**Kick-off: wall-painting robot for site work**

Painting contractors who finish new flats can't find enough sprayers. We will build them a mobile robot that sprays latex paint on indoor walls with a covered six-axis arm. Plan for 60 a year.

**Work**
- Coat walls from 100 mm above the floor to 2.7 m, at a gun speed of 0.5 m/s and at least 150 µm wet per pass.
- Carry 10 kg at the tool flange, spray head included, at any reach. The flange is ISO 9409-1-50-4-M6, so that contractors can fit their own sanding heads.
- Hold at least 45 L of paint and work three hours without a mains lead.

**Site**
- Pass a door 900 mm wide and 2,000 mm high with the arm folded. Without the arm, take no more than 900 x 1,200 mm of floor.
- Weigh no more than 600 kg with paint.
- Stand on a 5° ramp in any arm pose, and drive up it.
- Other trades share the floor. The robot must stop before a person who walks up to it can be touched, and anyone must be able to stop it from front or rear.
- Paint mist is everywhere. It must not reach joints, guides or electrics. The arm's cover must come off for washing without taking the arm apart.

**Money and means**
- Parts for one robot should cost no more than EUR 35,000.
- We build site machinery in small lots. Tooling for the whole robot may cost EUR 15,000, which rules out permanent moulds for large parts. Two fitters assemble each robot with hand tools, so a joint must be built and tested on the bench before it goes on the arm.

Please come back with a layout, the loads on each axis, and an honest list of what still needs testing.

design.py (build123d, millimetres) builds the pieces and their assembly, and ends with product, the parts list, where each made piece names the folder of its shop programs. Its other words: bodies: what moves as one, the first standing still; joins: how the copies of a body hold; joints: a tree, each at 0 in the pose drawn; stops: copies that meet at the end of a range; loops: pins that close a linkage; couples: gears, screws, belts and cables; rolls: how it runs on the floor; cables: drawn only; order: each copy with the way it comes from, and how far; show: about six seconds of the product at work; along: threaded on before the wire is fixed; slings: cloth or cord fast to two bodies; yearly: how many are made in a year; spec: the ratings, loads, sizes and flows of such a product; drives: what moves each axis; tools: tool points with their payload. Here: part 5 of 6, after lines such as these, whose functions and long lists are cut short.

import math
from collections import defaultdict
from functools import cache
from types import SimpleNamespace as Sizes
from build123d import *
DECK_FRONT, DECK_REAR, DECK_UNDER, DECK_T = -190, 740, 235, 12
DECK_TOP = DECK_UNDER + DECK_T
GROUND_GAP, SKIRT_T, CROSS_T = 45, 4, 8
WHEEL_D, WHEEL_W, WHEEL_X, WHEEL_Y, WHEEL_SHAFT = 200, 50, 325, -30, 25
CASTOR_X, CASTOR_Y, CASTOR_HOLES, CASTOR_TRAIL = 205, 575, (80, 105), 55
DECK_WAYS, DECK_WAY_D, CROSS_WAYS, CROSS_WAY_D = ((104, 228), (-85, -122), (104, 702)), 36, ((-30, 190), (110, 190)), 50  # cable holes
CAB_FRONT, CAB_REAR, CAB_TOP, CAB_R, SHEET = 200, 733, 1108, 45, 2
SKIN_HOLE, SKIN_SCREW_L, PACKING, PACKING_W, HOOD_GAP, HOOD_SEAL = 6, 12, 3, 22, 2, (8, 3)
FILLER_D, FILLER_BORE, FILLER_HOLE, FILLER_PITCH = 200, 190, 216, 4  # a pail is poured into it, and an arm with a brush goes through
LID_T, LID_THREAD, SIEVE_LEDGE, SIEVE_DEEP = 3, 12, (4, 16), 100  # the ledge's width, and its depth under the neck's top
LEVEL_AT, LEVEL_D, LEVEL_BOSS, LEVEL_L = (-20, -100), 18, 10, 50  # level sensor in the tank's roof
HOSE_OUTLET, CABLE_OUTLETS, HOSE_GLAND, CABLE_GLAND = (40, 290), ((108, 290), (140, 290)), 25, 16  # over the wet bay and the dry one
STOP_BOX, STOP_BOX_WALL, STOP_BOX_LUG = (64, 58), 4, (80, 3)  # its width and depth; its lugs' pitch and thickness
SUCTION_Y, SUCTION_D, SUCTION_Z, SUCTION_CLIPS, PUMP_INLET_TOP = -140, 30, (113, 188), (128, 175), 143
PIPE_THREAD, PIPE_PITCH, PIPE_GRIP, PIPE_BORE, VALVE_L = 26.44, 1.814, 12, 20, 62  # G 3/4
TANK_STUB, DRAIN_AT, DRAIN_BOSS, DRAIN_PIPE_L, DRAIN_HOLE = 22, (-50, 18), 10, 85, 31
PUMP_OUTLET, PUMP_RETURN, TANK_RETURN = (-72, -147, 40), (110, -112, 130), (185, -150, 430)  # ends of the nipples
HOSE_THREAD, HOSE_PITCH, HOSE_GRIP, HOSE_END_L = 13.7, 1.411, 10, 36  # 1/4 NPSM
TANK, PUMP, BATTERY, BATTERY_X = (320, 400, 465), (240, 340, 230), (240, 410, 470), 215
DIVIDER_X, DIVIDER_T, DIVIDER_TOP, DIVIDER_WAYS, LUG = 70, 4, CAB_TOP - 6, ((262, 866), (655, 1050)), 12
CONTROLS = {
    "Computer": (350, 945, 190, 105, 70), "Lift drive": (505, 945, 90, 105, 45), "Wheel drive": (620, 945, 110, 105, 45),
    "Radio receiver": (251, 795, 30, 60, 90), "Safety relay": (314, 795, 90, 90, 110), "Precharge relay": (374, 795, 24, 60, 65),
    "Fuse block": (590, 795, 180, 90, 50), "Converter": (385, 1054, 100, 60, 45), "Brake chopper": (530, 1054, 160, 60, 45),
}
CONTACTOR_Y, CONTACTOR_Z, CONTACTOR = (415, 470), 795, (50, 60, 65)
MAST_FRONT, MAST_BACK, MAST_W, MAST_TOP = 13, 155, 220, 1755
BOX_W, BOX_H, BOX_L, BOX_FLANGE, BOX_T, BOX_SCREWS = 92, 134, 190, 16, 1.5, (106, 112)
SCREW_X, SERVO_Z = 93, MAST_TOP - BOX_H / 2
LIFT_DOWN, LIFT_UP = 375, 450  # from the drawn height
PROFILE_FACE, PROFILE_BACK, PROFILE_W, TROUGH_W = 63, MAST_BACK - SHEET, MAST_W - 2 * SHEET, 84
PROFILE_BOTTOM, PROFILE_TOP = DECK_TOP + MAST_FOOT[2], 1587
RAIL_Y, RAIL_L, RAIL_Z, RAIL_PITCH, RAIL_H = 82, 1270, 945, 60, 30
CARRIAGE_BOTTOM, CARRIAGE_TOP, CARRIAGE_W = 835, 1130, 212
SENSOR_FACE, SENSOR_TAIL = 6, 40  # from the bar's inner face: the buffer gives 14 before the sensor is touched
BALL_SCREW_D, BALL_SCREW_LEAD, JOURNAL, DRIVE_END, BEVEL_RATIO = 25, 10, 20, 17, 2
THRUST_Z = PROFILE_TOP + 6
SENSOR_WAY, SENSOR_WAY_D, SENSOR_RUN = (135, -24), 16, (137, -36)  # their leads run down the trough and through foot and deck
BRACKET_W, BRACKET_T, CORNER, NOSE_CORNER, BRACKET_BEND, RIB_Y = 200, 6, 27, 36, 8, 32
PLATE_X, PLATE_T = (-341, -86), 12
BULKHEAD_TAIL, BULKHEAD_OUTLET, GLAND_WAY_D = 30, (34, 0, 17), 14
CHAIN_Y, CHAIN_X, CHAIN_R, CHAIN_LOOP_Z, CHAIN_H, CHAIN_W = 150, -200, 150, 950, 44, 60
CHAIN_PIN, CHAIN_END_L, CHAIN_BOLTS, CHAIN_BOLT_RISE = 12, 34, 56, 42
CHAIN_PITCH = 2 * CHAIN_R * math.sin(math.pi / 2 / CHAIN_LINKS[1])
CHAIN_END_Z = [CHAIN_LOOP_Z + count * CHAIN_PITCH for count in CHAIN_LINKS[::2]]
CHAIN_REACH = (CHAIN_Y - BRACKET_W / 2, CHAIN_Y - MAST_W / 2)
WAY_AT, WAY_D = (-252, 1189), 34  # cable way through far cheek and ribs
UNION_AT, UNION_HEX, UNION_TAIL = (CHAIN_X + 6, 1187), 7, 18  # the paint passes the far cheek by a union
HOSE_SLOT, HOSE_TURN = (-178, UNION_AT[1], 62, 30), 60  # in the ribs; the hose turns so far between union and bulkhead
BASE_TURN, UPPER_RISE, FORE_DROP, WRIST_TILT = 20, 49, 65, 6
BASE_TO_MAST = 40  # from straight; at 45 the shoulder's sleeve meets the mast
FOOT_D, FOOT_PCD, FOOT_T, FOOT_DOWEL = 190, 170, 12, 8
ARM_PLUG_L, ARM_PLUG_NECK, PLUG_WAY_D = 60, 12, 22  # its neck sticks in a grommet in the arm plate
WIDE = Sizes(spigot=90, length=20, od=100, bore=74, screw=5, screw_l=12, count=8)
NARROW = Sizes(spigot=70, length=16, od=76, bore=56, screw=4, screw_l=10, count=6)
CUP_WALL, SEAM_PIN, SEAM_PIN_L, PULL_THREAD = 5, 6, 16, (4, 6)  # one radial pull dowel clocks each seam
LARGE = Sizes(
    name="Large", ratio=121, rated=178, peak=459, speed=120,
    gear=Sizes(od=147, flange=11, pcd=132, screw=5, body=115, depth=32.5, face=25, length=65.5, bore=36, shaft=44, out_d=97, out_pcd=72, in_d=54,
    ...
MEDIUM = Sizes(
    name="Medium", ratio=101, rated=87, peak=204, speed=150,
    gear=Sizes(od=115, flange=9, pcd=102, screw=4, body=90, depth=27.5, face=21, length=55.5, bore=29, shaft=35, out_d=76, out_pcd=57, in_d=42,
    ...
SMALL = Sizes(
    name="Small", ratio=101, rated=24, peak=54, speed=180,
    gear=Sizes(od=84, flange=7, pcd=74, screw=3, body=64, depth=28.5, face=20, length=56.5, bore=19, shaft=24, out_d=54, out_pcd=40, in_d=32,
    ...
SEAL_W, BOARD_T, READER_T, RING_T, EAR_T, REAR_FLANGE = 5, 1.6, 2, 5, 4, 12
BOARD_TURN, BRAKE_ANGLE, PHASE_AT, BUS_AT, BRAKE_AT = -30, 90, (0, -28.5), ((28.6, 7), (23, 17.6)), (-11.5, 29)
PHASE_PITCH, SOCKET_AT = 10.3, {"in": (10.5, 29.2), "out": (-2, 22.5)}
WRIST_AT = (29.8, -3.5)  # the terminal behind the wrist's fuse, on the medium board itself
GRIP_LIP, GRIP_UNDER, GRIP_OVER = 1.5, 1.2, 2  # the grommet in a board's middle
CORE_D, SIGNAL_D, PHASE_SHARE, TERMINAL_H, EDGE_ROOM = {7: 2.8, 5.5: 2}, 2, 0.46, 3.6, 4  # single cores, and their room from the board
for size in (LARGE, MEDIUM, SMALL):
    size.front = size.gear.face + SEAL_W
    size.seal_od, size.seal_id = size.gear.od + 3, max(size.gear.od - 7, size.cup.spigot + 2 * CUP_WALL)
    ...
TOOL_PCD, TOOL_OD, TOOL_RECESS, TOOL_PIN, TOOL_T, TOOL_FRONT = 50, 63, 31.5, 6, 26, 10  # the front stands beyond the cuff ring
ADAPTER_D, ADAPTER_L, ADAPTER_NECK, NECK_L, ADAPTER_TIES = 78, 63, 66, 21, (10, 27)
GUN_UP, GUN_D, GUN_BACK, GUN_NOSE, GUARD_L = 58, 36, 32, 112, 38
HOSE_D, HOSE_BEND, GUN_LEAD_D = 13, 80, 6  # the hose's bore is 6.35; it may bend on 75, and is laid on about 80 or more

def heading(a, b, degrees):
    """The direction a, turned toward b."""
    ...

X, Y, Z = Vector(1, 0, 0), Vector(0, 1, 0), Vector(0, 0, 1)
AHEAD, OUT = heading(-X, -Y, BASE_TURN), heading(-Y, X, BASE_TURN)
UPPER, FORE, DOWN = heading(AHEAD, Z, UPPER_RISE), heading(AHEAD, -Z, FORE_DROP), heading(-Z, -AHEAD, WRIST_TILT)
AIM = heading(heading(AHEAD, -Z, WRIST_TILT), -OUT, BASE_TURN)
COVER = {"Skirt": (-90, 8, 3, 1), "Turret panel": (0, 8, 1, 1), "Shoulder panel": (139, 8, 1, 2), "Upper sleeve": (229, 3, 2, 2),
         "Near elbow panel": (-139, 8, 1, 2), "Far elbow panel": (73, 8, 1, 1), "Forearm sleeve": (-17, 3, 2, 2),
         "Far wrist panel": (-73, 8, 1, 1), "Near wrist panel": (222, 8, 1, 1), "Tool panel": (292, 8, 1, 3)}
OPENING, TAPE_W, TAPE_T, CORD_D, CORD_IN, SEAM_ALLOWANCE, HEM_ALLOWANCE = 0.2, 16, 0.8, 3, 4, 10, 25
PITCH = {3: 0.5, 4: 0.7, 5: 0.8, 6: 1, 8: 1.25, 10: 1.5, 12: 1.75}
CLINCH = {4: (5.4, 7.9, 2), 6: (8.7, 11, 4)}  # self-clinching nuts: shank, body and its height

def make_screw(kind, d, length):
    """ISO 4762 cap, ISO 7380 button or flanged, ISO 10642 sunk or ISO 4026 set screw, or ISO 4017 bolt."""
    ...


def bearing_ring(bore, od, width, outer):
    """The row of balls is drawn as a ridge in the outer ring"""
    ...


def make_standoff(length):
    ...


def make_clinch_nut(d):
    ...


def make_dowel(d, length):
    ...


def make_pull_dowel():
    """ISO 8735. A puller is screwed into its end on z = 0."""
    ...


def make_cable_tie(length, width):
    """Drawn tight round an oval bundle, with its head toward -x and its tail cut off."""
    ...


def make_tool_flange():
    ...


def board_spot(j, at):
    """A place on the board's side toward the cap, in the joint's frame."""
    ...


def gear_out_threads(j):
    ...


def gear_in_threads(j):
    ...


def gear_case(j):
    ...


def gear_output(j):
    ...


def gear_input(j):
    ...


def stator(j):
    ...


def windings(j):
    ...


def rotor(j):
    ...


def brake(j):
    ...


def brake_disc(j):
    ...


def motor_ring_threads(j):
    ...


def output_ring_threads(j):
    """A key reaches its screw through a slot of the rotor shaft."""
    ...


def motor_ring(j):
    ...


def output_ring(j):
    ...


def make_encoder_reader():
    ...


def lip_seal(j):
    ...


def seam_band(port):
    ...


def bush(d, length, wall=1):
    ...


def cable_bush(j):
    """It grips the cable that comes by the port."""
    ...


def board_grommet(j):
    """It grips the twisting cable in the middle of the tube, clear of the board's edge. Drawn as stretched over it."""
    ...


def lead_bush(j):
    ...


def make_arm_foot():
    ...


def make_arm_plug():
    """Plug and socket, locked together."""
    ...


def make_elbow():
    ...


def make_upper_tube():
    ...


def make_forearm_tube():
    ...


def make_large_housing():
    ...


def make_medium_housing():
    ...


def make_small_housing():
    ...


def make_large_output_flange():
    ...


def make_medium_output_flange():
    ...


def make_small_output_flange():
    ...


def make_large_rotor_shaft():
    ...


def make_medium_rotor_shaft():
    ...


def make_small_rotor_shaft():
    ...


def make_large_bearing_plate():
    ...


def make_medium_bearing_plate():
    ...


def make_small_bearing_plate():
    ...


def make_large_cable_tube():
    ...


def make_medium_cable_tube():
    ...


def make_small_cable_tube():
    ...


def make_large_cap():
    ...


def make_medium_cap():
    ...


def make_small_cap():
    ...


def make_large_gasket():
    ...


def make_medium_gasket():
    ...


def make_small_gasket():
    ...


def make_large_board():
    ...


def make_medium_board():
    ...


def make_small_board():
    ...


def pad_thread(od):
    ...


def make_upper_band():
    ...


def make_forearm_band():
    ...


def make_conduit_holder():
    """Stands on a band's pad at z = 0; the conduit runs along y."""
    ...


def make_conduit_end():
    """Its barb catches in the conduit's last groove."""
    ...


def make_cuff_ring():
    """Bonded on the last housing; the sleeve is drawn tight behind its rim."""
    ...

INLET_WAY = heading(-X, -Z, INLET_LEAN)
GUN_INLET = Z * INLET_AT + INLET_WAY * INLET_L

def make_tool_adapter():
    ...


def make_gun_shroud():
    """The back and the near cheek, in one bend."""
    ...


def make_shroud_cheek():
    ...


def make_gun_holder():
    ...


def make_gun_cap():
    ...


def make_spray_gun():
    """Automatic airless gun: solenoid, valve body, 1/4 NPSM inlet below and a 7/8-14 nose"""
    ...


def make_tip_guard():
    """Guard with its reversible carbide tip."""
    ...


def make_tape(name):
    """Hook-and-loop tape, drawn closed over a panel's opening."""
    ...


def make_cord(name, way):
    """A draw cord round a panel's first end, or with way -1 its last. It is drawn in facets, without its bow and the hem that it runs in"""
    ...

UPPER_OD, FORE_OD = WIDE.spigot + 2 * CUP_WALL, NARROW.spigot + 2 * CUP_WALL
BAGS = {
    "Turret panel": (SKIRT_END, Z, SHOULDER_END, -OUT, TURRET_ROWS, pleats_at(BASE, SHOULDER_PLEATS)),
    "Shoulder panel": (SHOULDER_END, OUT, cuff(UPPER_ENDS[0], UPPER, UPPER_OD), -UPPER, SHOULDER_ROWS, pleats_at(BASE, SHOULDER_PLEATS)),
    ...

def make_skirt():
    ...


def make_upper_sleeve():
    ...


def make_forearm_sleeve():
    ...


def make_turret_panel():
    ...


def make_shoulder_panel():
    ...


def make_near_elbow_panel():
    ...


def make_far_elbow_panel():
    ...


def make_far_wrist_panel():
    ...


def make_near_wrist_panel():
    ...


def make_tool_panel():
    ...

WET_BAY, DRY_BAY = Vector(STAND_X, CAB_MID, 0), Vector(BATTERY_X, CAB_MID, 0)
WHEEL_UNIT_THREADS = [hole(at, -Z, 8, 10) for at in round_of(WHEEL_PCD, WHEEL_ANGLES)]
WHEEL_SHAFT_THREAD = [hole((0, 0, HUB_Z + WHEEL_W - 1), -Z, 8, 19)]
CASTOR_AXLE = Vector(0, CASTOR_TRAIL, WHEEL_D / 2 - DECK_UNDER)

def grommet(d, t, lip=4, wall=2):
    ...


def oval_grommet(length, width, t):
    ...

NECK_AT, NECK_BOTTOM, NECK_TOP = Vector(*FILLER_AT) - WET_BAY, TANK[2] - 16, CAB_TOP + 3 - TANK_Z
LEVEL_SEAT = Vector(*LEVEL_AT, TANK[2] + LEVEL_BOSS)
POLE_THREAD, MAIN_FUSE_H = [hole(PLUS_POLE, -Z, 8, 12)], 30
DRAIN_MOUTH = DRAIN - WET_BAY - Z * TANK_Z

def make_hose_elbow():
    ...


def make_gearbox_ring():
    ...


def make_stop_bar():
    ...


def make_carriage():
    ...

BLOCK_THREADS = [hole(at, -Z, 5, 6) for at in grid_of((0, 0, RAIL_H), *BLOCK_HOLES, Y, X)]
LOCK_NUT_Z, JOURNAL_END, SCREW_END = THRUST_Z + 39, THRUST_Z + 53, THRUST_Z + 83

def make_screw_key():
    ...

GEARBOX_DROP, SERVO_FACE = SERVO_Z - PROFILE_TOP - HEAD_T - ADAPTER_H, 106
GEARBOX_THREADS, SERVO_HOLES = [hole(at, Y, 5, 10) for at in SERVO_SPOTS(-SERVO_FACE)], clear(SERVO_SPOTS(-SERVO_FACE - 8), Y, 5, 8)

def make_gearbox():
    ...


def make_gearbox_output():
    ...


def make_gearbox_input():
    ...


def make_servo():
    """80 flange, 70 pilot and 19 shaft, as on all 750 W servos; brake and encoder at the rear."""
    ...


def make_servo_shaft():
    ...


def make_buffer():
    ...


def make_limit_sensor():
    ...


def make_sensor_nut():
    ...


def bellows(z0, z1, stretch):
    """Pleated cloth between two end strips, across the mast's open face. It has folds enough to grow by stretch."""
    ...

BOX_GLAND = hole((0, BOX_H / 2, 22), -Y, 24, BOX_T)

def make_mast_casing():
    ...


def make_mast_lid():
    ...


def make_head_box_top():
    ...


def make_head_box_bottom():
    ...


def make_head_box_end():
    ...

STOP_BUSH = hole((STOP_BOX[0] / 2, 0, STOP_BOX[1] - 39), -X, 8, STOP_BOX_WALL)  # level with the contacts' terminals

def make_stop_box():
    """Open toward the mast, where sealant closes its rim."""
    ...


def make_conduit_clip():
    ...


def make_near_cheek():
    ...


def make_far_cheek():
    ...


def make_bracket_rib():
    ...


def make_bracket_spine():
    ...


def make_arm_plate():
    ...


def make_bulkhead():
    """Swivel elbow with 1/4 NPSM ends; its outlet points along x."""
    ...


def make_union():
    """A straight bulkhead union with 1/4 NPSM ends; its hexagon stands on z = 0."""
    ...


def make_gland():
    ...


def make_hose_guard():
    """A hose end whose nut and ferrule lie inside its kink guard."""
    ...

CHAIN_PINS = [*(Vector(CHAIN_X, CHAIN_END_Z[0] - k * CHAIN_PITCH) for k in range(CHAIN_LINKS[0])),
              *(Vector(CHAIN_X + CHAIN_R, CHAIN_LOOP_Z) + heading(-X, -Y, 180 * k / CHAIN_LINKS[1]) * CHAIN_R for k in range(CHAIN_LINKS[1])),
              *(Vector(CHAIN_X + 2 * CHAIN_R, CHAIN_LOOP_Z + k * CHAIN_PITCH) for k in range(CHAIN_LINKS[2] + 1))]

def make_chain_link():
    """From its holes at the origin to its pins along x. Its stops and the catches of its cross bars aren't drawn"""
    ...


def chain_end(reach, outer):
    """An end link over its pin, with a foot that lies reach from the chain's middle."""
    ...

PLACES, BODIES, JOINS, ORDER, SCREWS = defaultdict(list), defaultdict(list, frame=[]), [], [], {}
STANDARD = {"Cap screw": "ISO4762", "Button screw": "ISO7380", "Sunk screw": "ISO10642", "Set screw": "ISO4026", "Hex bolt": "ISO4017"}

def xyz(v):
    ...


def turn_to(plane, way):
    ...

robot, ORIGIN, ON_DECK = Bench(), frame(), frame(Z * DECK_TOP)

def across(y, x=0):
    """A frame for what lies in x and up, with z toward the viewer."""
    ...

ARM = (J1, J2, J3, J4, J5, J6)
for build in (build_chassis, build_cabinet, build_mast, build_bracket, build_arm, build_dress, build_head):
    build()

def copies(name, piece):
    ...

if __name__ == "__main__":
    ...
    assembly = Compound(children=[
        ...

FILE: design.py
        *copies("Screw key", make_screw_key()),  # Screw key
        *copies("Gearbox ring", make_gearbox_ring()),  # Gearbox ring
        *copies("Gearbox", make_gearbox()),  # Gearbox
        *copies("Gearbox output", make_gearbox_output()),  # Gearbox output
        *copies("Gearbox input", make_gearbox_input()),  # Gearbox input
        *copies("Cap screw M6x45", make_screw("Cap screw", 6, 45)),  # Cap screw M6x45
        *copies("Stop bar", make_stop_bar()),  # Stop bar
        *copies("Buffer", make_buffer()),  # Buffer
        *copies("Limit sensor", make_limit_sensor()),  # Limit sensor
        *copies("Sensor nut", make_sensor_nut()),  # Sensor nut
        *copies("Cap screw M6x30", make_screw("Cap screw", 6, 30)),  # Cap screw M6x30
        *copies("Carriage", make_carriage()),  # Carriage
        *copies("Cap screw M8x25", make_screw("Cap screw", 8, 25)),  # Cap screw M8x25
        *copies("Mast casing", make_mast_casing()),  # Mast casing
        *copies("Clinch nut M4", make_clinch_nut(4)),  # Clinch nut M4
        *copies("Mast lid", make_mast_lid()),  # Mast lid
        *copies("Servo", make_servo()),  # Servo
        *copies("Servo shaft", make_servo_shaft()),  # Servo shaft
        *copies("Head box top", make_head_box_top()),  # Head box top
        *copies("Head box bottom", make_head_box_bottom()),  # Head box bottom
        *copies("Head box end", make_head_box_end()),  # Head box end
        *copies("Head box grommet", grommet(BOX_GLAND.d, BOX_T, lip=0.7)),  # Head box grommet
        *copies("Conduit clip", make_conduit_clip()),  # Conduit clip
        *copies("Button screw M4x12", make_screw("Button screw", 4, 12)),  # Button screw M4x12
        *copies("Stop box", make_stop_box()),  # Stop box
        *copies("Stop box bush", bush(STOP_BUSH.d, STOP_BOX_WALL, 1.5)),  # Stop box bush
        *copies("Lower bellows", bellows(PROFILE_BOTTOM, CARRIAGE_BOTTOM, LIFT_UP)),  # Lower bellows
        *copies("Upper bellows", bellows(CARRIAGE_TOP, MAST_TOP - SHEET, LIFT_DOWN)),  # Upper bellows
        *copies("Cap screw M10x35", make_screw("Cap screw", 10, 35)),  # Cap screw M10x35
        *copies("Bracket spine", make_bracket_spine()),  # Bracket spine
        *copies("Bracket rib", make_bracket_rib()),  # Bracket rib
        *copies("Near cheek", make_near_cheek()),  # Near cheek
        *copies("Far cheek", make_far_cheek()),  # Far cheek
        *copies("Arm plate", make_arm_plate()),  # Arm plate
        *copies("Bracket grommet", grommet(WAY_D, BRACKET_T, lip=0.7)),  # Bracket grommet
        *copies("Hose grommet", oval_grommet(*HOSE_SLOT[2:], BRACKET_T)),  # Hose grommet
        *copies("Union", make_union()),  # Union
        *copies("Spine bush", bush(GLAND_WAY_D, BRACKET_T)),  # Spine bush
        *copies("Cap screw M10x25", make_screw("Cap screw", 10, 25)),  # Cap screw M10x25
        *copies("Moving chain end", chain_end(CHAIN_REACH[0], outer=False)),  # Moving chain end
        *copies("Fixed chain end", chain_end(CHAIN_REACH[1], outer=True)),  # Fixed chain end
        *copies("Chain link", make_chain_link()),  # Chain link
        *copies("Hose elbow", make_hose_elbow()),  # Hose elbow
        *copies("Bulkhead", make_bulkhead()),  # Bulkhead
        *copies("Gland", make_gland()),  # Gland
        *copies("Foot dowel", make_dowel(FOOT_DOWEL, 20)),  # Foot dowel
        *copies("Plug grommet", grommet(PLUG_WAY_D, PLATE_T)),  # Plug grommet
        *copies("Arm plug", make_arm_plug()),  # Arm plug
        *copies("Arm foot", make_arm_foot()),  # Arm foot
        *copies("Large housing", make_large_housing()),  # Large housing
        *copies("Large stator", stator(LARGE)),  # Large stator
        *copies("Large windings", windings(LARGE)),  # Large windings
        *copies("Large gear case", gear_case(LARGE)),  # Large gear case
        *copies("Large gear output", gear_output(LARGE)),  # Large gear output
        *copies("Large gear input", gear_input(LARGE)),  # Large gear input
        *copies("Large rotor shaft", make_large_rotor_shaft()),  # Large rotor shaft
        *copies("Large rotor", rotor(LARGE)),  # Large rotor
        *copies("Cap screw M4x10", make_screw("Cap screw", 4, 10)),  # Cap screw M4x10
        *copies("Large bearing plate", make_large_bearing_plate()),  # Large bearing plate
        *copies("Large cable bush", cable_bush(LARGE)),  # Large cable bush
        *copies("Large lead bush", lead_bush(LARGE)),  # Large lead bush
        *copies("Cap screw M4x16", make_screw("Cap screw", 4, 16)),  # Cap screw M4x16
        *copies("Large bearing inner ring", bearing_ring(**vars(LARGE.bearing), outer=False)),  # Large bearing inner ring
        *copies("Large bearing outer ring", bearing_ring(**vars(LARGE.bearing), outer=True)),  # Large bearing outer ring
        *copies("Large brake", brake(LARGE)),  # Large brake
        *copies("Large brake disc", brake_disc(LARGE)),  # Large brake disc
        *copies("Cap screw M3x8", make_screw("Cap screw", 3, 8)),  # Cap screw M3x8
        *copies("Large lip seal", lip_seal(LARGE)),  # Large lip seal
        *copies("Large output flange", make_large_output_flange()),  # Large output flange
        *copies("Large cable tube", make_large_cable_tube()),  # Large cable tube
        *copies("Cap screw M5x12", make_screw("Cap screw", 5, 12)),  # Cap screw M5x12
        *copies("Large output ring", output_ring(LARGE)),  # Large output ring
        *copies("Set screw M3x5", make_screw("Set screw", 3, 5)),  # Set screw M3x5
        *copies("Large motor ring", motor_ring(LARGE)),  # Large motor ring
        *copies("Large standoff", make_standoff(LARGE.post)),  # Large standoff
        *copies("Large board", make_large_board()),  # Large board
        *copies("Large board grommet", board_grommet(LARGE)),  # Large board grommet
        *copies("Encoder reader", make_encoder_reader()),  # Encoder reader
        *copies("Cap screw M3x6", make_screw("Cap screw", 3, 6)),  # Cap screw M3x6
        *copies("Seam pin", make_pull_dowel()),  # Seam pin
        *copies("Sunk screw M5x12", make_screw("Sunk screw", 5, 12)),  # Sunk screw M5x12
        *copies("Wide seam band", seam_band(WIDE)),  # Wide seam band
        *copies("Upper tube", make_upper_tube()),  # Upper tube
        *copies("Medium housing", make_medium_housing()),  # Medium housing
        *copies("Medium stator", stator(MEDIUM)),  # Medium stator
        *copies("Medium windings", windings(MEDIUM)),  # Medium windings
        *copies("Medium gear case", gear_case(MEDIUM)),  # Medium gear case
        *copies("Medium gear output", gear_output(MEDIUM)),  # Medium gear output
        *copies("Medium gear input", gear_input(MEDIUM)),  # Medium gear input
        *copies("Medium rotor shaft", make_medium_rotor_shaft()),  # Medium rotor shaft
        *copies("Medium rotor", rotor(MEDIUM)),  # Medium rotor
        *copies("Medium bearing plate", make_medium_bearing_plate()),  # Medium bearing plate
        *copies("Medium cable bush", cable_bush(MEDIUM)),  # Medium cable bush
        *copies("Medium lead bush", lead_bush(MEDIUM)),  # Medium lead bush
        *copies("Cap screw M4x12", make_screw("Cap screw", 4, 12)),  # Cap screw M4x12
        *copies("Medium bearing inner ring", bearing_ring(**vars(MEDIUM.bearing), outer=False)),  # Medium bearing inner ring
        *copies("Medium bearing outer ring", bearing_ring(**vars(MEDIUM.bearing), outer=True)),  # Medium bearing outer ring
        *copies("Medium brake", brake(MEDIUM)),  # Medium brake
        *copies("Medium brake disc", brake_disc(MEDIUM)),  # Medium brake disc
        *copies("Medium lip seal", lip_seal(MEDIUM)),  # Medium lip seal
        *copies("Medium output flange", make_medium_output_flange()),  # Medium output flange
        *copies("Medium cable tube", make_medium_cable_tube()),  # Medium cable tube
        *copies("Medium output ring", output_ring(MEDIUM)),  # Medium output ring
        *copies("Medium motor ring", motor_ring(MEDIUM)),  # Medium motor ring
        *copies("Medium standoff", make_standoff(MEDIUM.post)),  # Medium standoff
        *copies("Medium board", make_medium_board()),  # Medium board
        *copies("Medium board grommet", board_grommet(MEDIUM)),  # Medium board grommet
        *copies("Elbow", make_elbow()),  # Elbow
        *copies("Sunk screw M4x10", make_screw("Sunk screw", 4, 10)),  # Sunk screw M4x10
        *copies("Narrow seam band", seam_band(NARROW)),  # Narrow seam band
        *copies("Forearm tube", make_forearm_tube()),  # Forearm tube
        *copies("Small housing", make_small_housing()),  # Small housing
        *copies("Small stator", stator(SMALL)),  # Small stator
        *copies("Small windings", windings(SMALL)),  # Small windings
        *copies("Small gear case", gear_case(SMALL)),  # Small gear case
        *copies("Small gear output", gear_output(SMALL)),  # Small gear output
        *copies("Small gear input", gear_input(SMALL)),  # Small gear input
        *copies("Cap screw M3x12", make_screw("Cap screw", 3, 12)),  # Cap screw M3x12
        *copies("Small rotor shaft", make_small_rotor_shaft()),  # Small rotor shaft
        *copies("Small rotor", rotor(SMALL)),  # Small rotor
        *copies("Small bearing plate", make_small_bearing_plate()),  # Small bearing plate
        *copies("Small cable bush", cable_bush(SMALL)),  # Small cable bush
        *copies("Small lead bush", lead_bush(SMALL)),  # Small lead bush
        *copies("Cap screw M3x10", make_screw("Cap screw", 3, 10)),  # Cap screw M3x10
        *copies("Small bearing inner ring", bearing_ring(**vars(SMALL.bearing), outer=False)),  # Small bearing inner ring
        *copies("Small bearing outer ring", bearing_ring(**vars(SMALL.bearing), outer=True)),  # Small bearing outer ring
        *copies("Small brake", brake(SMALL)),  # Small brake
        *copies("Small brake disc", brake_disc(SMALL)),  # Small brake disc
        *copies("Small lip seal", lip_seal(SMALL)),  # Small lip seal
        *copies("Small output flange", make_small_output_flange()),  # Small output flange
        *copies("Small cable tube", make_small_cable_tube()),  # Small cable tube
        *copies("Small output ring", output_ring(SMALL)),  # Small output ring
        *copies("Small motor ring", motor_ring(SMALL)),  # Small motor ring
        *copies("Small standoff", make_standoff(SMALL.post)),  # Small standoff
        *copies("Small board", make_small_board()),  # Small board
        *copies("Small board grommet", board_grommet(SMALL)),  # Small board grommet
        *copies("Tool flange", make_tool_flange()),  # Tool flange
        *copies("Large gasket", make_large_gasket()),  # Large gasket
        *copies("Large cap", make_large_cap()),  # Large cap
        *copies("Medium gasket", make_medium_gasket()),  # Medium gasket
        *copies("Medium cap", make_medium_cap()),  # Medium cap
        *copies("Small gasket", make_small_gasket()),  # Small gasket
        *copies("Small cap", make_small_cap()),  # Small cap
        *copies("Cuff ring", make_cuff_ring()),  # Cuff ring
        *copies("Hose guard", make_hose_guard()),  # Hose guard
        *copies("Skirt", make_skirt()),  # Skirt
        *copies("Turret panel", make_turret_panel()),  # Turret panel
        *copies("Shoulder panel", make_shoulder_panel()),  # Shoulder panel
        *copies("Upper sleeve", make_upper_sleeve()),  # Upper sleeve
        *copies("Near elbow panel", make_near_elbow_panel()),  # Near elbow panel
        *copies("Far elbow panel", make_far_elbow_panel()),  # Far elbow panel
        *copies("Forearm sleeve", make_forearm_sleeve()),  # Forearm sleeve
        *copies("Far wrist panel", make_far_wrist_panel()),  # Far wrist panel
        *copies("Near wrist panel", make_near_wrist_panel()),  # Near wrist panel
        *copies("Tool panel", make_tool_panel()),  # Tool panel
        *copies("Skirt tape", make_tape("Skirt")),  # Skirt tape
        *copies("Turret panel tape", make_tape("Turret panel")),  # Turret panel tape
        *copies("Shoulder panel tape", make_tape("Shoulder panel")),  # Shoulder panel tape
        *copies("Upper sleeve tape", make_tape("Upper sleeve")),  # Upper sleeve tape
        *copies("Near elbow panel tape", make_tape("Near elbow panel")),  # Near elbow panel tape
        *copies("Far elbow panel tape", make_tape("Far elbow panel")),  # Far elbow panel tape
        *copies("Forearm sleeve tape", make_tape("Forearm sleeve")),  # Forearm sleeve tape
        *copies("Far wrist panel tape", make_tape("Far wrist panel")),  # Far wrist panel tape
        *copies("Near wrist panel tape", make_tape("Near wrist panel")),  # Near wrist panel tape
        *copies("Tool panel tape", make_tape("Tool panel")),  # Tool panel tape
        *copies("Skirt cord", make_cord("Skirt", 1)),  # Skirt cord
        *copies("Cuff cord", make_cord("Tool panel", -1)),  # Cuff cord
        *copies("Upper band", make_upper_band()),  # Upper band
        *copies("Conduit holder", make_conduit_holder()),  # Conduit holder
        *copies("Button screw M5x10", make_screw("Button screw", 5, 10)),  # Button screw M5x10
        *copies("Forearm band", make_forearm_band()),  # Forearm band
        *copies("Conduit end", make_conduit_end()),  # Conduit end
        *copies("Hose tie", make_cable_tie(HOSE_D + GUN_LEAD_D, HOSE_D)),  # Hose tie
        *copies("Tool pin", make_dowel(TOOL_PIN, 12)),  # Tool pin
        *copies("Tool adapter", make_tool_adapter()),  # Tool adapter
        *copies("Cap screw M6x50", make_screw("Cap screw", 6, 50)),  # Cap screw M6x50
        *copies("Adapter tie", make_cable_tie(ADAPTER_D, ADAPTER_D)),  # Adapter tie
        *copies("Gun shroud", make_gun_shroud()),  # Gun shroud
        *copies("Shroud cheek", make_shroud_cheek()),  # Shroud cheek
        *copies("Gun holder", make_gun_holder()),  # Gun holder
        *copies("Cap screw M5x40", make_screw("Cap screw", 5, 40)),  # Cap screw M5x40
        *copies("Spray gun", make_spray_gun()),  # Spray gun
        *copies("Gun cap", make_gun_cap()),  # Gun cap
        *copies("Cap screw M5x30", make_screw("Cap screw", 5, 30)),  # Cap screw M5x30
        *copies("Tip guard", make_tip_guard()),  # Tip guard
    ])

# ================================================================ product
RED, ORANGE, ANODISED = "#f0553f powder coat", "#e8602c fabric", "#1e1e22 anodised"
STEEL, SHEET_STEEL, BAR, CASTING = "mild steel S235", "steel DC01", "aluminium 6061-T6", "aluminium A356"
PIECES = {}


def made(material, finish, *names):
    PIECES.update({name: {"folder": name.lower().replace(" ", "_"), "material": material, "finish": finish} for name in names})


def sized(*names):
    return [f"{j.name} {name}" for name in names for j in (LARGE, MEDIUM, SMALL)]


def bought(what, *parts):
    """Each part: name, material, finish, grams, and more words for it."""
    for name, material, finish, grams, *more in parts:
        PIECES[name] = {"bought": what, "material": material, "finish": finish, "grams": grams, **(more[0] if more else {})}


def thread(male, d, pitch, start, end):
    return {"male": male, "d": d, "pitch": pitch, "from": xyz(start), "to": xyz(end)}


def threads(*listed):
    return {"threads": list(listed)}


def nipple(end, way, male=True):
    """A 1/4 NPSM thread, from its end along way."""
    return thread(male, HOSE_THREAD, HOSE_PITCH, Vector(end), Vector(end) + way * HOSE_GRIP)


def pipe_end(end, way, male=True):
    """A G 3/4 thread, from its end along way."""
    return thread(male, PIPE_THREAD, PIPE_PITCH, Vector(end), Vector(end) + way * PIPE_GRIP)


def threaded(holes):
    return threads(*(thread(False, h.d, PITCH[h.d], h.at, h.at + h.way * h.depth) for h in holes))


made(STEEL, "dark grey powder coat", "Deck", "Wheel plate", "Cross plate", "Post", "Side rail", "Cross rail", "Divider", "Skirt corner")
made(STEEL, RED, "Side skirt", "End skirt", "Bracket spine", "Bracket rib", "Near cheek", "Far cheek", "Arm plate")

made(SHEET_STEEL, RED, "Hood", "Side panel", "Door", "Mast casing", "Mast lid", "Head box top", "Head box bottom", "Head box end")
made("stainless steel 304", "stainless steel", "Tank stand")
made("aluminium 5052-H32", "aluminium", "Packing strip")
made("aluminium 6063-T6", "aluminium", "Mast profile")
made(BAR, "aluminium", "Mast foot", "Mast head", "Gearbox ring", "Stop bar", "Nut holder", "Arm foot", "Upper tube", "Forearm tube", "Gun holder",
     "Gun cap", *sized("output flange", "bearing plate", "cable tube"))
made(BAR, ANODISED, "Carriage", "Tool flange", "Tool adapter")
made("steel C45", "steel", "Bearing spacer", *sized("rotor shaft"))
made(CASTING, "cast aluminium", "Elbow", *sized("housing"))
made("PA12", "grey plastic", *sized("cap"))
made("PA12", "black plastic", "Conduit holder", "Conduit end")
made("PA12", "white plastic", "Cuff ring")
made("PA12", "yellow plastic", "Stop box")
made("foam", "black foam", *sized("gasket"))
made("FR4", "green", *sized("board"))
made("aluminium 5052-H32", "#4a4f5e paint", "Gun shroud", "Shroud cheek")
made("fabric", ORANGE, "Skirt", "Upper sleeve", "Forearm sleeve", *BAGS)
for name, (kind, d, length) in SCREWS.items():
    if kind == "Flanged screw":
        bought(f"flanged button head screw ISO 7380-2 M{d} x {length}",
               (name, "steel 10.9", "zinc steel", 1.7, threads(thread(True, d, PITCH[d], Z * 0, Z * -length))))
    else:
        PIECES[name] = {"bought": f"{STANDARD[kind]} M{d}x{length}", **({"finish": "zinc steel"} if kind == "Button screw" else {})}
PIECES.update({f"Clinch nut M{d}": {"bought": f"CLINCH M{d}"} for d in CLINCH})
PIECES["Clinch nut M6"].update(material="hardened stainless steel A286", finish="stainless steel")  # the type for stainless sheet
PIECES.update({"Gland": {"bought": "GLAND M12"}, "Magnet": {"bought": "MAGNET 10x3"}, "Sensor nut": {"bought": "ISO4035 M12x1"},
               "Foot dowel": {"bought": "ISO2338 8x20"}, "Mast dowel": {"bought": "ISO2338 8x20"}, "Tool pin": {"bought": "ISO2338 6x12"},
               "Nut M4": {"bought": "ISO4032 M4"}, "Cable gland": {"bought": f"GLAND M{CABLE_GLAND}"},
               "Floating bearing inner ring": {"bought": "BEARING 6204"}, "Floating bearing outer ring": {"bought": "BEARING 6204"}})
FLEXIBLE = {"flexible": True}

# size: its reducer, motor, brake and bearing, each with the grams of its parts
# The circular spline is the output, which adds one to the ratio; 65% of the motor's torque gets through.
JOINT_UNITS = (
    (LARGE, "32, high torque, 120 to 1, 178 N m", (3060, 900, 400), "4.3 N m at 25 A, 2500 rpm", (549, 370, 367), "10 W, 5 N m", (400, 35), 6812, (42, 60)),
    (MEDIUM, "25, high torque, 100 to 1, 87 N m", (1428, 420, 200), "2.4 N m at 14 A, 2600 rpm", (291, 170, 191), "10 W, 2.5 N m", (280, 30), 6809, (16, 24)),
    (SMALL, "17, 100 to 1, 24 N m", (680, 200, 120), "0.72 N m at 7.2 A, 3500 rpm", (89, 103, 72), "6 W, 0.8 N m", (85, 15), 6807, (11, 16)))
for j, gear, gear_g, motor, motor_g, holds, brake_g, number, ring_g in JOINT_UNITS:
    n, m = j.name, j.motor
    bought(f"strain wave reducer, hollow unit {gear}, bore {j.gear.bore}", (f"{n} gear case", "alloy steel", "grey steel", gear_g[0]),
           (f"{n} gear output", "bearing steel", "bright steel", gear_g[1], threaded(gear_out_threads(j))),
           (f"{n} gear input", "alloy steel", "bright steel", gear_g[2], threaded(gear_in_threads(j))))
    bought(f"frameless torque motor {m.od} x {m.stack}, bore {m.bore}, 48 V, wound for {motor}",
           (f"{n} stator", "laminated silicon steel", "steel", motor_g[0]),
           (f"{n} windings", "copper, potted", "copper", motor_g[1]), (f"{n} rotor", "steel ring with neodymium magnets", "nickel", motor_g[2]))
    bought(f"spring-applied ring brake {j.brake.od} x {j.brake.t}, 48 V {holds}", (f"{n} brake", "steel", "blackened steel", brake_g[0]),
           (f"{n} brake disc", "steel", "steel", brake_g[1]))
    bought(f"ball bearing {number}", (f"{n} bearing inner ring", "bearing steel", "steel", ring_g[0]),
           (f"{n} bearing outer ring", "bearing steel", "steel", ring_g[1]))
    bought(f"magnetic encoder ring on a hub, bore {j.hub_d:g}",
           (f"{n} motor ring", "aluminium and ferrite", "dark grey", round(j.hub_d / 3), threaded(motor_ring_threads(j))))
    bought(f"magnetic encoder ring on a hub, bore {j.tube_od}",
           (f"{n} output ring", "aluminium and ferrite", "dark grey", round(j.tube_od / 2), threaded(output_ring_threads(j))))
    bought(f"lip seal {j.seal_id} x {j.seal_od} x {SEAL_W}", (f"{n} lip seal", "rubber NBR", "black rubber", round(j.seal_od / 14)))
    bought(f"rubber cable bush for a hole of {j.way_d}, gripping a cable of {j.cables[0]}", (f"{n} cable bush", "rubber EPDM", "black rubber", 0.3))
    bought(f"rubber grommet for a hole of {j.board_hole} in a wall of {BOARD_T}, gripping a cable of {j.cables[1]}",
           (f"{n} board grommet", "rubber EPDM", "black rubber", round(j.board_hole ** 2 / 210, 1)))
    bought(f"rubber cable bush for a hole of {j.lead_d}, {j.bearing.width + 1.5} long", (f"{n} lead bush", "rubber EPDM", "black rubber", 0.3))
    bought(f"hexagon standoff M3 x {j.post}, male and female", (f"{n} standoff", "brass", "brass", j.post / 5,
               threads(thread(True, 3, 0.5, Z * 0, Z * -6), thread(False, 3, 0.5, Z * j.post, Z * (j.post - 7)))))
bought(f"rubber cable bush for a hole of {GLAND_WAY_D}", ("Spine bush", "rubber EPDM", "black rubber", 0.4))
bought(f"pull dowel ISO 8735, {SEAM_PIN} m6 x {SEAM_PIN_L}, tapped M{PULL_THREAD[0]}", ("Seam pin", "hardened steel", "ground steel", 3))
bought("magnetic encoder read head, 19 bit absolute, 3.3 V", ("Encoder reader", "epoxy", "black plastic", 0.5))
bought("keyed in-line plug and socket M23, two poles of 30 A and three of 5 A", ("Arm plug", "zinc alloy and PA", "nickel", 110))
for name in COVER:
    bought(f"sew-on hook-and-loop tape {TAPE_W} wide, cut to length for the {name.lower()}", (f"{name} tape", "fabric", ORANGE, 2))
for name, length in (("Skirt cord", 900), ("Cuff cord", 600)):
    bought(f"braided polyester draw cord {CORD_D} x {length}", (name, "polyester cord", "white fabric", length / 200))
bought("cable tie 4.8 x 100", ("Hose tie", "PA66", "black plastic", 0.7))
bought("cable tie 4.8 x 300", ("Adapter tie", "PA66", "black plastic", 2))
bought("rubber sealing band 98 x 20 x 3", ("Wide seam band", "rubber EPDM", "black rubber", 20))
bought("rubber sealing band 78 x 16 x 3", ("Narrow seam band", "rubber EPDM", "black rubber", 13))
bought("worm-drive band clamp 102 x 22 with M5 pad",
       ("Upper band", "stainless steel", "stainless steel", 95, FLEXIBLE | threaded(pad_thread(UPPER_OD))))
bought("worm-drive band clamp 82 x 22 with M5 pad",
       ("Forearm band", "stainless steel", "stainless steel", 85, FLEXIBLE | threaded(pad_thread(FORE_OD))))
bought("automatic airless spray gun, 25 MPa, solenoid 24 V 12 W", ("Spray gun", "stainless steel", "stainless steel", 520,
           threads(thread(True, 22.2, 1.814, Z * GUN_NOSE, Z * (GUN_NOSE - 13)), nipple(GUN_INLET, -INLET_WAY))))
bought("tip guard 7/8-14 with reversible tip 519",
       ("Tip guard", "acetal", "#4a62c0 plastic", 70, threads(thread(False, 22.2, 1.814, Z * GUN_NOSE, Z * (GUN_NOSE - 11)))))
bought("servo motor 48 V 400 W with brake 2.4 N m and planetary gearbox 60 to 1", ("Wheel unit", "aluminium and steel", "black paint", 4300,
           threaded(WHEEL_UNIT_THREADS)), ("Wheel shaft", "alloy steel", "steel", 600, threaded(WHEEL_SHAFT_THREAD)))
bought("drive wheel 200 x 50, conductive polyurethane on iron, bore 25 with keyway", ("Drive wheel", "cast iron and polyurethane", "dark grey", 4600))
bought("shaft end washer 40 x 9 x 4", ("End washer", "steel", "zinc steel", 37))
# The castors' tyres give 3 under their load, so that both drive wheels stay down on an uneven screed.
bought("heavy swivel castor with an elastic rubber wheel of 200, for 300 kg", ("Castor plate", "zinc steel", "zinc steel", 723),
       ("Castor fork", "zinc steel", "zinc steel", 1078), ("Castor wheel", "aluminium with an elastic tyre", "grey", 1240))
bought("safety laser scanner 24 V 6 W, 270 degrees, 5 m protective field, with measured data by Ethernet", ("Scanner", "aluminium and PC", "black plastic", 800))
bought(f"oval rubber grommet for a slot of {HOSE_SLOT[2]} x {HOSE_SLOT[3]} in a wall of {BRACKET_T}", ("Hose grommet", "rubber EPDM", "black rubber", 7))
for name, d, t in (("Deck grommet", DECK_WAY_D, DECK_T), ("Divider grommet", DECK_WAY_D, DIVIDER_T), ("Drain grommet", DRAIN_HOLE, SHEET),
                   ("Head box grommet", BOX_GLAND.d, BOX_T), ("Sensor grommet", SENSOR_WAY_D, DECK_T), ("Bracket grommet", WAY_D, BRACKET_T),
                   ("Cross plate grommet", CROSS_WAY_D, CROSS_T), ("Plug grommet", PLUG_WAY_D, PLATE_T)):
    bought(f"rubber grommet for a hole of {d} in a wall of {t}", (name, "rubber EPDM", "black rubber", round(d * (t + 12) / 60)))
bought(f"split cable gland M{HOSE_GLAND} x 1.5 for {HOSE_D}",
       ("Hose gland", "PA6", "black plastic", 16, threads(thread(True, HOSE_GLAND, 1.5, Z * 0, Z * -8))))
for name, d in (("Hose gland nut", HOSE_GLAND), ("Cable gland nut", CABLE_GLAND)):
    bought(f"gland nut M{d} x 1.5", (name, "PA6", "black plastic", d / 8, threads(thread(False, d, 1.5, Z * 0, Z * 5))))
bought("lithium iron phosphate battery 48 V 150 Ah, 54 V when full, with protection, management and thermistor",
       ("Battery", "steel case", "dark blue paint", 75000, threaded(POLE_THREAD)))
bought("battery terminal fuse 58 V 125 A with stud M8 and cap", ("Main fuse", "copper and PA6", "red plastic", 60, threads(thread(True, 8, 1.25, Z * 0, Z * -10))))
bought("airless piston pump 15 MPa, 48 V 1500 W, with drive, filter, pressure sensor, relief valve and normally open prime valve",
       ("Pump", "stainless steel and aluminium", "blue paint", 35000, threads(nipple(PUMP_OUTLET, Y))))
bought(f"paint tank 55 L with a mouth of {FILLER_D}, outlet and drain G 3/4", ("Tank", "HDPE", "white plastic", 4600, threads(
    thread(False, FILLER_D, FILLER_PITCH, NECK_AT + Z * TANK[2], NECK_AT + Z * NECK_BOTTOM), pipe_end((0, SUCTION_Y, -TANK_STUB), Z),
    pipe_end(DRAIN_MOUTH, Y, False), thread(False, LEVEL_D, 1, LEVEL_SEAT, LEVEL_SEAT - Z * (LEVEL_BOSS + 5)))))
bought(f"ultrasonic level sensor M{LEVEL_D} x 1, 24 V 1 W, 30 to 500 mm, IP67",
       ("Level sensor", "PBT", "grey plastic", 35, threads(thread(True, LEVEL_D, 1, Z * 0, Z * -(LEVEL_BOSS + 5)))))
bought(f"soft membrane grommet for a pipe of {FILLER_D} in a hole of {FILLER_HOLE}", ("Filler grommet", "rubber EPDM", "black rubber", 40))
bought("ball valve G 3/4 with swivel nut and butterfly handle",
       ("Ball valve", "stainless steel", "stainless steel", 260, threads(pipe_end(Z * 0, Z, False), pipe_end(Z * VALVE_L, -Z, False))),
       ("Valve handle", "aluminium", "red paint", 20))
bought(f"barrel nipple G 3/4 x {DRAIN_PIPE_L}",
       ("Drain pipe", "stainless steel", "stainless steel", 140, threads(pipe_end(Z * 0, Z), pipe_end(Z * DRAIN_PIPE_L, -Z))))
bought(f"hose tail G 3/4 x {SUCTION_D}", ("Hose tail", "stainless steel", "stainless steel", 130, threads(pipe_end(Z * -PIPE_GRIP, Z))))
bought(f"basket sieve {FILLER_BORE - 1} x {SIEVE_DEEP}, 30 mesh", ("Filler sieve", "PP", "white plastic", 70))
bought(f"tank neck {FILLER_D}, threaded at both ends", ("Filler neck", "HDPE", "white plastic", 710, threads(
    thread(False, FILLER_BORE, FILLER_PITCH, Z * NECK_TOP, Z * (NECK_TOP - SIEVE_LEDGE[1])),
    thread(True, FILLER_D, FILLER_PITCH, Z * NECK_BOTTOM, Z * TANK[2]))))
bought("suction hose 30 x 38", ("Suction hose", "rubber EPDM", "black rubber", 32))
bought("worm-drive hose clip 32 to 50", ("Hose clip", "stainless steel", "stainless steel", 22))
bought("swaged hose end 1/4 NPSM, 25 MPa", ("Hose end", "stainless steel", "stainless steel", 45, threads(nipple(Z * 0, Z, False))))
bought("swaged hose elbow 1/4 NPSM, 25 MPa", ("Hose elbow", "stainless steel", "stainless steel", 65, threads(nipple(Z * 0, Z, False))))
bought("bulkhead union M16 x 1.5, 1/4 NPSM, 25 MPa", ("Union", "stainless steel", "stainless steel", 65, threads(
    thread(True, 16, 1.5, Z * 0, Z * -BRACKET_T), nipple(Z * (UNION_HEX + UNION_TAIL), -Z), nipple(Z * (-BRACKET_T - UNION_TAIL), Z))))
bought("self-adhesive EPDM sponge strip {} x {}".format(*HOOD_SEAL), ("Hood seal", "foam", "black foam", 2))
bought("filter fan 24 V 4 W, 100 m3/h, IP54", ("Filter fan", "ABS", "grey plastic", 420))
bought(f"vented tank lid {FILLER_BORE}",
       ("Filler cap", "HDPE", "black plastic", 190, threads(thread(True, FILLER_BORE, FILLER_PITCH, Z * 0, Z * -LID_THREAD))))
for name, what, grams in (("Computer", "fanless control computer 24 V 40 W with CAN, Ethernet, 24 V inputs and outputs", 1800),
                          ("Lift drive", "servo drive 48 V 20 A, 60 A peak, with brake output", 600),
                          ("Wheel drive", "two-axis servo drive 48 V 12 A, 36 A peak, with brake outputs", 800),
                          ("Converter", "DC converter 48 V to 24 V 240 W", 500),
                          ("Safety relay", "programmable safety relay 24 V, 28 inputs, monitored reset and feedback, eight force-guided contacts", 600),
                          ("Radio receiver", "safety radio receiver 24 V 3 W, two channels each for stop, enabling and mode, reset output and CAN", 200),
                          ("Precharge relay", "relay module 60 V DC 10 A, coil 24 V, force-guided contacts, with 6 A fuse", 90),
                          ("Fuse block", "covered fuse block 58 V, eight branches on two bars, minus bar and signal terminals", 800),
                          ("Brake chopper", "shunt regulator 56 V with its resistor, 1.5 kW for 1 s", 700),
                          ("Contactor", "DC contactor 48 V 150 A, coil 24 V, with mirror contact", 400)):
    bought(what, (name, "aluminium and PC", "grey plastic", grams))
PANEL_THREAD = threads(thread(True, 22, 1.5, Z * 0, Z * -16))
bought("dome signal lamp 24 V 2 W, green", ("Lamp", "PC", "#8ff0b4 plastic", 70, PANEL_THREAD))
bought("latching mushroom stop button 22 mm with two break contacts", ("Stop button", "PA6", "red plastic", 28, PANEL_THREAD),
       ("Stop contacts", "PA6", "grey plastic", 28))
bought("push button 22 mm, yellow, with two make contacts", ("Release button", "PA6", "yellow plastic", 20, PANEL_THREAD),
       ("Release button contacts", "PA6", "grey plastic", 28))
bought("safety radio pendant, cordless, with stop button, three-position enabling switch, mode key, reset, start and jog keys",
       ("Pendant", "PC", "dark grey plastic", 650))
bought("wall cradle for the pendant", ("Pendant cradle", "ABS", "black plastic", 140))
bought("dome aerial for a 22 mm hole", ("Aerial", "ASA", "black plastic", 45, PANEL_THREAD))
bought("wirewound resistor 10 ohm 50 W in an aluminium case", ("Precharge resistor", "aluminium", "#c9a23a anodised", 32))
bought("battery isolator switch 60 V 150 A", ("Isolator", "PA6", "black plastic", 140, threads(thread(True, 22, 1.5, Z * 14, Z * -SHEET))),
       ("Isolator key", "PA6", "red plastic", 10))
bought("charging socket 60 V 30 A", ("Charge socket", "PA6", "black plastic", 50, PANEL_THREAD))
bought("panel nut M22 x 1.5", ("Panel nut", "PA6", "black plastic", 3, threads(thread(False, 22, 1.5, Z * 0, Z * 6))))
bought(f"profile rail 20, {RAIL_L} long", ("Rail", "bearing steel", "ground steel", 2810))
bought("profile rail carriage 20, standard, 17.8 kN", ("Rail block", "bearing steel", "ground steel", 300, threaded(BLOCK_THREADS)))
bought(f"ball screw {BALL_SCREW_D} x {BALL_SCREW_LEAD} with flanged nut and machined ends", ("Ball screw", "bearing steel", "ground steel", 5200,
           threads(thread(True, JOURNAL, 1, Z * (LOCK_NUT_Z - 2), Z * JOURNAL_END))), ("Ball nut", "bearing steel", "ground steel", 572))
bought("angular contact ball bearing 7204", ("Thrust bearing inner ring", "bearing steel", "steel", 40),
       ("Thrust bearing outer ring", "bearing steel", "steel", 66))
bought("external circlip DIN 471 20 x 1.2", ("Circlip", "spring steel", "blackened steel", 1.3))
bought("lock nut KMK 4, M20 x 1, with locking screw", ("Lock nut", "steel", "blackened steel", 35, threads(thread(False, JOURNAL, 1, Z * 0, Z * 11))))
bought("parallel key DIN 6885 5 x 5 x 20", ("Screw key", "steel C45", "steel", 4))
bought("bevel gearbox 80, 2 to 1, hollow shafts", ("Gearbox", "aluminium", "grey paint", 1500, threaded(GEARBOX_THREADS)),
       ("Gearbox output", "alloy steel", "steel", 330), ("Gearbox input", "alloy steel", "steel", 400))
bought("servo motor 48 V 750 W, 2.4 N m, with brake and absolute encoder", ("Servo", "aluminium and steel", "black paint", 2900),
       ("Servo shaft", "alloy steel", "steel", 700))
bought("rubber buffer 25 x 20 with stud M6", ("Buffer", "rubber NR", "black rubber", 22, threads(thread(True, 6, 1, Z * 0, Z * -18))))
# It trips 8 before the buffer is met, and the lift stops in 5 from full speed.
bought("magnetic proximity sensor M12, 24 V, switching at 22 from a 10 x 3 magnet",
       ("Limit sensor", "brass", "nickel", 25, threads(thread(True, 12, 1, Z * (6 - SENSOR_TAIL), Z * SENSOR_FACE))))
bought("pleated bellows cover 212 x 22, 190 to 1020 long", ("Lower bellows", "fabric", "#1c1a1a fabric", 210))
bought("pleated bellows cover 212 x 22, 170 to 1000 long", ("Upper bellows", "fabric", "#1c1a1a fabric", 230))
bought("conduit clip 16", ("Conduit clip", "PA6", "black plastic", 3))
bought(f"rubber cable bush for a hole of {STOP_BUSH.d}, gripping a cable of 5", ("Stop box bush", "rubber EPDM", "black rubber", 0.3))
bought(f"cable chain {CHAIN_H} x {CHAIN_W}, radius {CHAIN_R}, with end links", ("Chain link", "PA6-GF30", "#2c2c30 plastic", 46),
       ("Moving chain end", "PA6-GF30", "#2c2c30 plastic", 60), ("Fixed chain end", "PA6-GF30", "#2c2c30 plastic", 55))
bought("swivel bulkhead elbow M16 x 1.5, 1/4 NPSM, 25 MPa", ("Bulkhead", "stainless steel", "stainless steel", 130,
           threads(thread(True, 16, 1.5, Z * 0, Z * -PLATE_T), nipple(Z * -BULKHEAD_TAIL, Z), nipple(BULKHEAD_OUTLET, -X))))
bought("swaged hose end 1/4 NPSM, 25 MPa, with kink guard",
       ("Hose guard", "stainless steel", "black rubber", 80, threads(nipple(Z * HOSE_GRIP, Z, False))))


def hinge(name, on, moves, at, axis, **more):
    return {"name": name, "type": "hinge", "on": on, "moves": moves, "at": xyz(at), "axis": xyz(axis), **more}


def either_way(limit, drawn):
    return [-limit - drawn, limit - drawn]


# on, moves, axis, and range from the drawn pose: 175 degrees each way from straight, 160 at the elbow.
# One way the mast ends the base's turn. Both its limits are kept in the computer and, by the output's encoder, in its own board, and hose and
# gun lead have slack for all that lies between. Elsewhere the controller keeps the arm off mast, bracket and itself
AXES = (("carriage", "turret", Z, [-175 - BASE_TURN, BASE_TO_MAST - BASE_TURN]), ("turret", "upper arm", OUT, either_way(175, 90 - UPPER_RISE)),
        ("upper arm", "forearm", OUT, either_way(160, UPPER_RISE + FORE_DROP)),
        ("forearm", "wrist 1", OUT, either_way(175, 90 + WRIST_TILT - FORE_DROP)), ("wrist 1", "wrist 2", DOWN, either_way(175, BASE_TURN)),
        ("wrist 2", "tool", AIM, either_way(175, 0)))
JOINTS = [{"name": "lift", "type": "slide", "on": "frame", "moves": "carriage", "at": [PROFILE_FACE, RAIL_Y, RAIL_Z], "axis": [0, 0, 1],
           "range": [-LIFT_DOWN, LIFT_UP]},
          hinge("lift screw", "frame", "lift screw", (SCREW_X, 0, THRUST_Z), Z),
          hinge("lift motor", "frame", "lift motor", (SCREW_X, -SERVO_FACE, SERVO_Z), Y)]
COUPLES = [{"follows": "lift screw", "drive": "lift", "ratio": -360 / BALL_SCREW_LEAD, "between": ["Ball screw-1", "Ball nut-1"], "unit": True},
           {"follows": "lift motor", "drive": "lift screw", "ratio": BEVEL_RATIO, "between": ["Gearbox input-1", "Gearbox output-1"], "unit": True}]
DRIVES = [{"joint": "lift", "by": ["Servo-1", "Servo shaft-1"], "rated": 2500, "peak": 7500, "speed": 250, "brake": True}]
for joint, (parent, moves, axis, limits) in zip(ARM, AXES):
    j, parts = joint.size, joint.parts
    JOINTS += [hinge(joint.name, parent, moves, joint.place.origin, axis, range=limits),
               hinge(joint.rotor, joint.housing, joint.rotor, joint.place.origin, axis)]
    COUPLES.append({"follows": joint.rotor, "drive": joint.name, "ratio": j.ratio if moves == joint.output else -j.ratio,
                    "between": [parts["gear input"], parts["gear output"]], "unit": True})
    DRIVES.append({"joint": joint.name, "by": [parts["stator"], parts["rotor"]], "rated": j.rated, "peak": j.peak, "speed": j.speed, "brake": True})
for k, (side, name) in enumerate(((-1, "left"), (1, "right")), 1):
    top = Vector(side * CASTOR_X, CASTOR_Y, DECK_UNDER)
    JOINTS += [hinge(f"{name} wheel", "frame", f"{name} wheel", (side * WHEEL_X, WHEEL_Y, WHEEL_D / 2), X),
               hinge(f"{name} swivel", "frame", f"{name} fork", top, Z),
               hinge(f"{name} castor", f"{name} fork", f"{name} castor", top + CASTOR_AXLE, X)]
    DRIVES.append({"joint": f"{name} wheel", "by": [f"Wheel unit-{k}", f"Wheel shaft-{k}"], "rated": 68, "peak": 175, "speed": 300, "brake": True})
*LINK_PINS, LAST_PIN = [across(CHAIN_Y).from_local_coords(pin) for pin in CHAIN_PINS]
JOINTS += [hinge(f"link {k}", f"link {k - 1}" if k > 1 else "carriage", f"link {k}", pin, Y, range=[-20, 20], limp=True)
           for k, pin in enumerate(LINK_PINS, 1)]

CABLES = []
BEND, ARC_STEP = 3.2, 25  # a lead bends on so many diameters; degrees from one station of an arc to the next


def cable(d, finish, *stations):
    """Each station: body, point, and the direction there if it isn't from the station before to the one after."""
    points = [Vector(s[1]) for s in stations]
    ways = [Vector(s[2]) if len(s) > 2 else points[min(k + 1, len(points) - 1)] - points[max(k - 1, 0)] for k, s in enumerate(stations)]
    CABLES.append({"d": d, "finish": finish, "through": [[s[0], xyz(p), xyz(way.normalized())] for s, p, way in zip(stations, points, ways)]})


def on(body, *spots, place=ORIGIN):
    """Stations on one body: each a point, or a point and a direction."""
    spots = [spot if isinstance(spot, tuple) and len(spot) == 2 else (spot,) for spot in spots]
    return [(body, place.from_local_coords(Vector(at)), *(turn_to(place, w) for w in way)) for at, *way in spots]


def shared(points, *bodies):
    """Stations of a loop from link to link. Each body: its name, and how many of the points move with it."""
    return list(zip((body for body, count in bodies for _ in range(count)), points))


def back(stations):
    return [(body, at, *(-w for w in way)) for body, at, *way in stations[::-1]]


def bent(r, *points):
    """Spots on straight runs between the points, with an arc of radius r at each corner."""
    points = [Vector(p) for p in points]
    ways = [(b - a).normalized() for a, b in zip(points, points[1:])]
    spots = [(points[0], ways[0])]
    for corner, a, b in zip(points[1:], ways, ways[1:]):
        angle, inward = a.get_angle(b), (b - a * a.dot(b)).normalized()
        centre, steps = corner - a * (r * math.tan(math.radians(angle / 2))) + inward * r, math.ceil(angle / ARC_STEP)
        spots += [(centre + heading(-inward, a, angle * k / steps) * r, heading(a, inward, angle * k / steps)) for k in range(steps + 1)]
    spots.append((points[-1], ways[-1]))
    return [spots[0], *(spot for before, spot in zip(spots, spots[1:]) if (spot[0] - before[0]).length > 0.2)]


def terminal(name, across=0, k=0):
    """A terminal of a unit on the divider."""
    y, z, _, h, depth = CONTROLS[name] if name in CONTROLS else (CONTACTOR_Y[k], CONTACTOR_Z, *CONTACTOR)
    return on("frame", ((DIVIDER_X + DIVIDER_T + depth, y + across, z - h / 2 + 11), X))


def lead(d, finish, start, end, *via):
    cable(d, finish, *start, *on("frame", *via), *back(end))


def looped(d, finish, start, end, x, *via):
    """A lead that stands out from a unit on the divider as far as x, and runs back to another, or on by the corners of via."""
    (_, a, _), (_, b, _) = *start, *end
    cable(d, finish, *on("frame", *bent(BEND * d, a, (x, a.Y, a.Z), *(via or [(x, b.Y, b.Z)]), b)))


def behind(x, z, deep, dx=0):
    """The terminal of a device in the hood's back."""
    return on("frame", ((x + dx, CAB_REAR - deep, z), -Y))


def contact(face, way):
    """A terminal on the contacts of a button."""
    return on("frame", (face.origin - face.z_dir * 39 + way * 19, way))


def fuse(way):
    return terminal("Fuse block", FUSE_WAYS[way])


def relay(way):
    return terminal("Safety relay", RELAY_WAYS[way])


def pole(at):
    return on("frame", (DRY_BAY + Z * DECK_TOP + at, Z))


def under_deck(dx, dy):
    """From the units on the divider down in front of the battery, and through the deck."""
    x, y = DECK_WAYS[0]
    return (196 + dx, 268, 734 + dy), ((x + dx, y + dy, 640), -Z), ((x + dx, y + dy, DECK_UNDER), -Z)


def through_chain(outlet, dx, dy):
    """Out of the cabinet by a gland, and through the cable chain to its last link."""
    x, y = CHAIN_X + 2 * CHAIN_R + dx, CHAIN_Y + dy
    mouth = CHAIN_END_Z[1] + CHAIN_END_L
    links = [(f"link {k}", place * Pos(CHAIN_PITCH / 2, -dx, -dy), place) for k, place in enumerate(PLACES["Chain link"], 1)]
    r = math.dist((x, y), outlet) / 2
    arch = bent(r, (*outlet, CAB_TOP - 30), (*outlet, mouth + r), (x, y, mouth + r), (x, y, mouth))
    return [*on("frame", *arch), *((body, spot.position, -Plane(place).x_dir) for body, spot, place in links[::-1])]


def into_bracket(outlet, dx, dy, aside):
    """On from the chain's moving end, through the far cheek and rib."""
    x, z = WAY_AT[0] + aside, WAY_AT[1]
    return [*through_chain(outlet, dx, dy), *on("carriage", ((CHAIN_X - dx, CHAIN_Y + dy, CHAIN_END_Z[0] + CHAIN_END_L), Z),
                                                (x + 14, CHAIN_Y - 8, z + 16), *(((x, wall, z), -Y) for wall in (BRACKET_W / 2 + 2, RIB_Y)))]


def by_tube(joint):
    """From the board's grommet through the cable tube."""
    j = joint.size
    return [*on(joint.housing, ((0, 0, j.board_z - BOARD_T - GRIP_OVER / 2), Z), ((0, 0, j.board_z + 9), Z), place=joint.place),
            *on(joint.output, ((0, 0, j.socket_z - 1), Z), place=joint.place)]


def by_port(joint):
    """From the bush in the plate through the housing into the port."""
    j = joint.size
    return on(joint.housing, *bent(BEND * j.cables[0], (j.way_r, 0, j.plate_z), (j.way_r, 0, j.port_z), (j.port_x - 2, 0, j.port_z)), place=joint.place)


def core(joint, d, finish, at, *start):
    """A single core. From the last point of start it arches over the board, under the cap, and comes down on its terminal or socket."""
    j, r = joint.size, BEND * d
    crown = Vector(start[-1].X, start[-1].Y, j.board_z - BOARD_T - GRIP_OVER - r - d / 2)
    cable(d, finish, *on(joint.housing, *bent(r, *start, crown, board_spot(j, at) - Z * (TERMINAL_H + d / 2)), place=joint.place))


def past_edge(j, start):
    """From a bush in the plate to just outside the board's edge."""
    edge = Vector(start.X, start.Y).normalized() * max(j.board / 2 + EDGE_ROOM, min(math.hypot(start.X, start.Y), j.board / 2 + 2 * EDGE_ROOM))
    return [start] if math.hypot(edge.X - start.X, edge.Y - start.Y) < 2 else [start, start - Z * (j.post / 4), edge + Z * (j.board_z + j.post / 3)]


def cores(joint, way, in_tube):
    """A cable parts into plus, minus and a twisted lead for auxiliary and CAN, where the board's grommet or the plate's bush holds it."""
    j, d = joint.size, CORE_D[joint.size.cables[in_tube]]
    plus = [c * SMALL.board / j.board for c in WRIST_AT] if j is MEDIUM and way == "out" else BUS_AT[0]
    for size, finish, at, angle in ((d, PLUS, plus, -90), (d, BLACK, BUS_AT[1], 30), (SIGNAL_D, SIGNAL, SOCKET_AT[way], 150)):
        aside = heading(X, Y, angle) * (d / math.sqrt(3))
        start = [aside + Z * (j.board_z - BOARD_T - GRIP_OVER / 2)] if in_tube else past_edge(j, aside + Vector(j.way_r, 0, j.plate_z))
        core(joint, size, finish, at, *start)
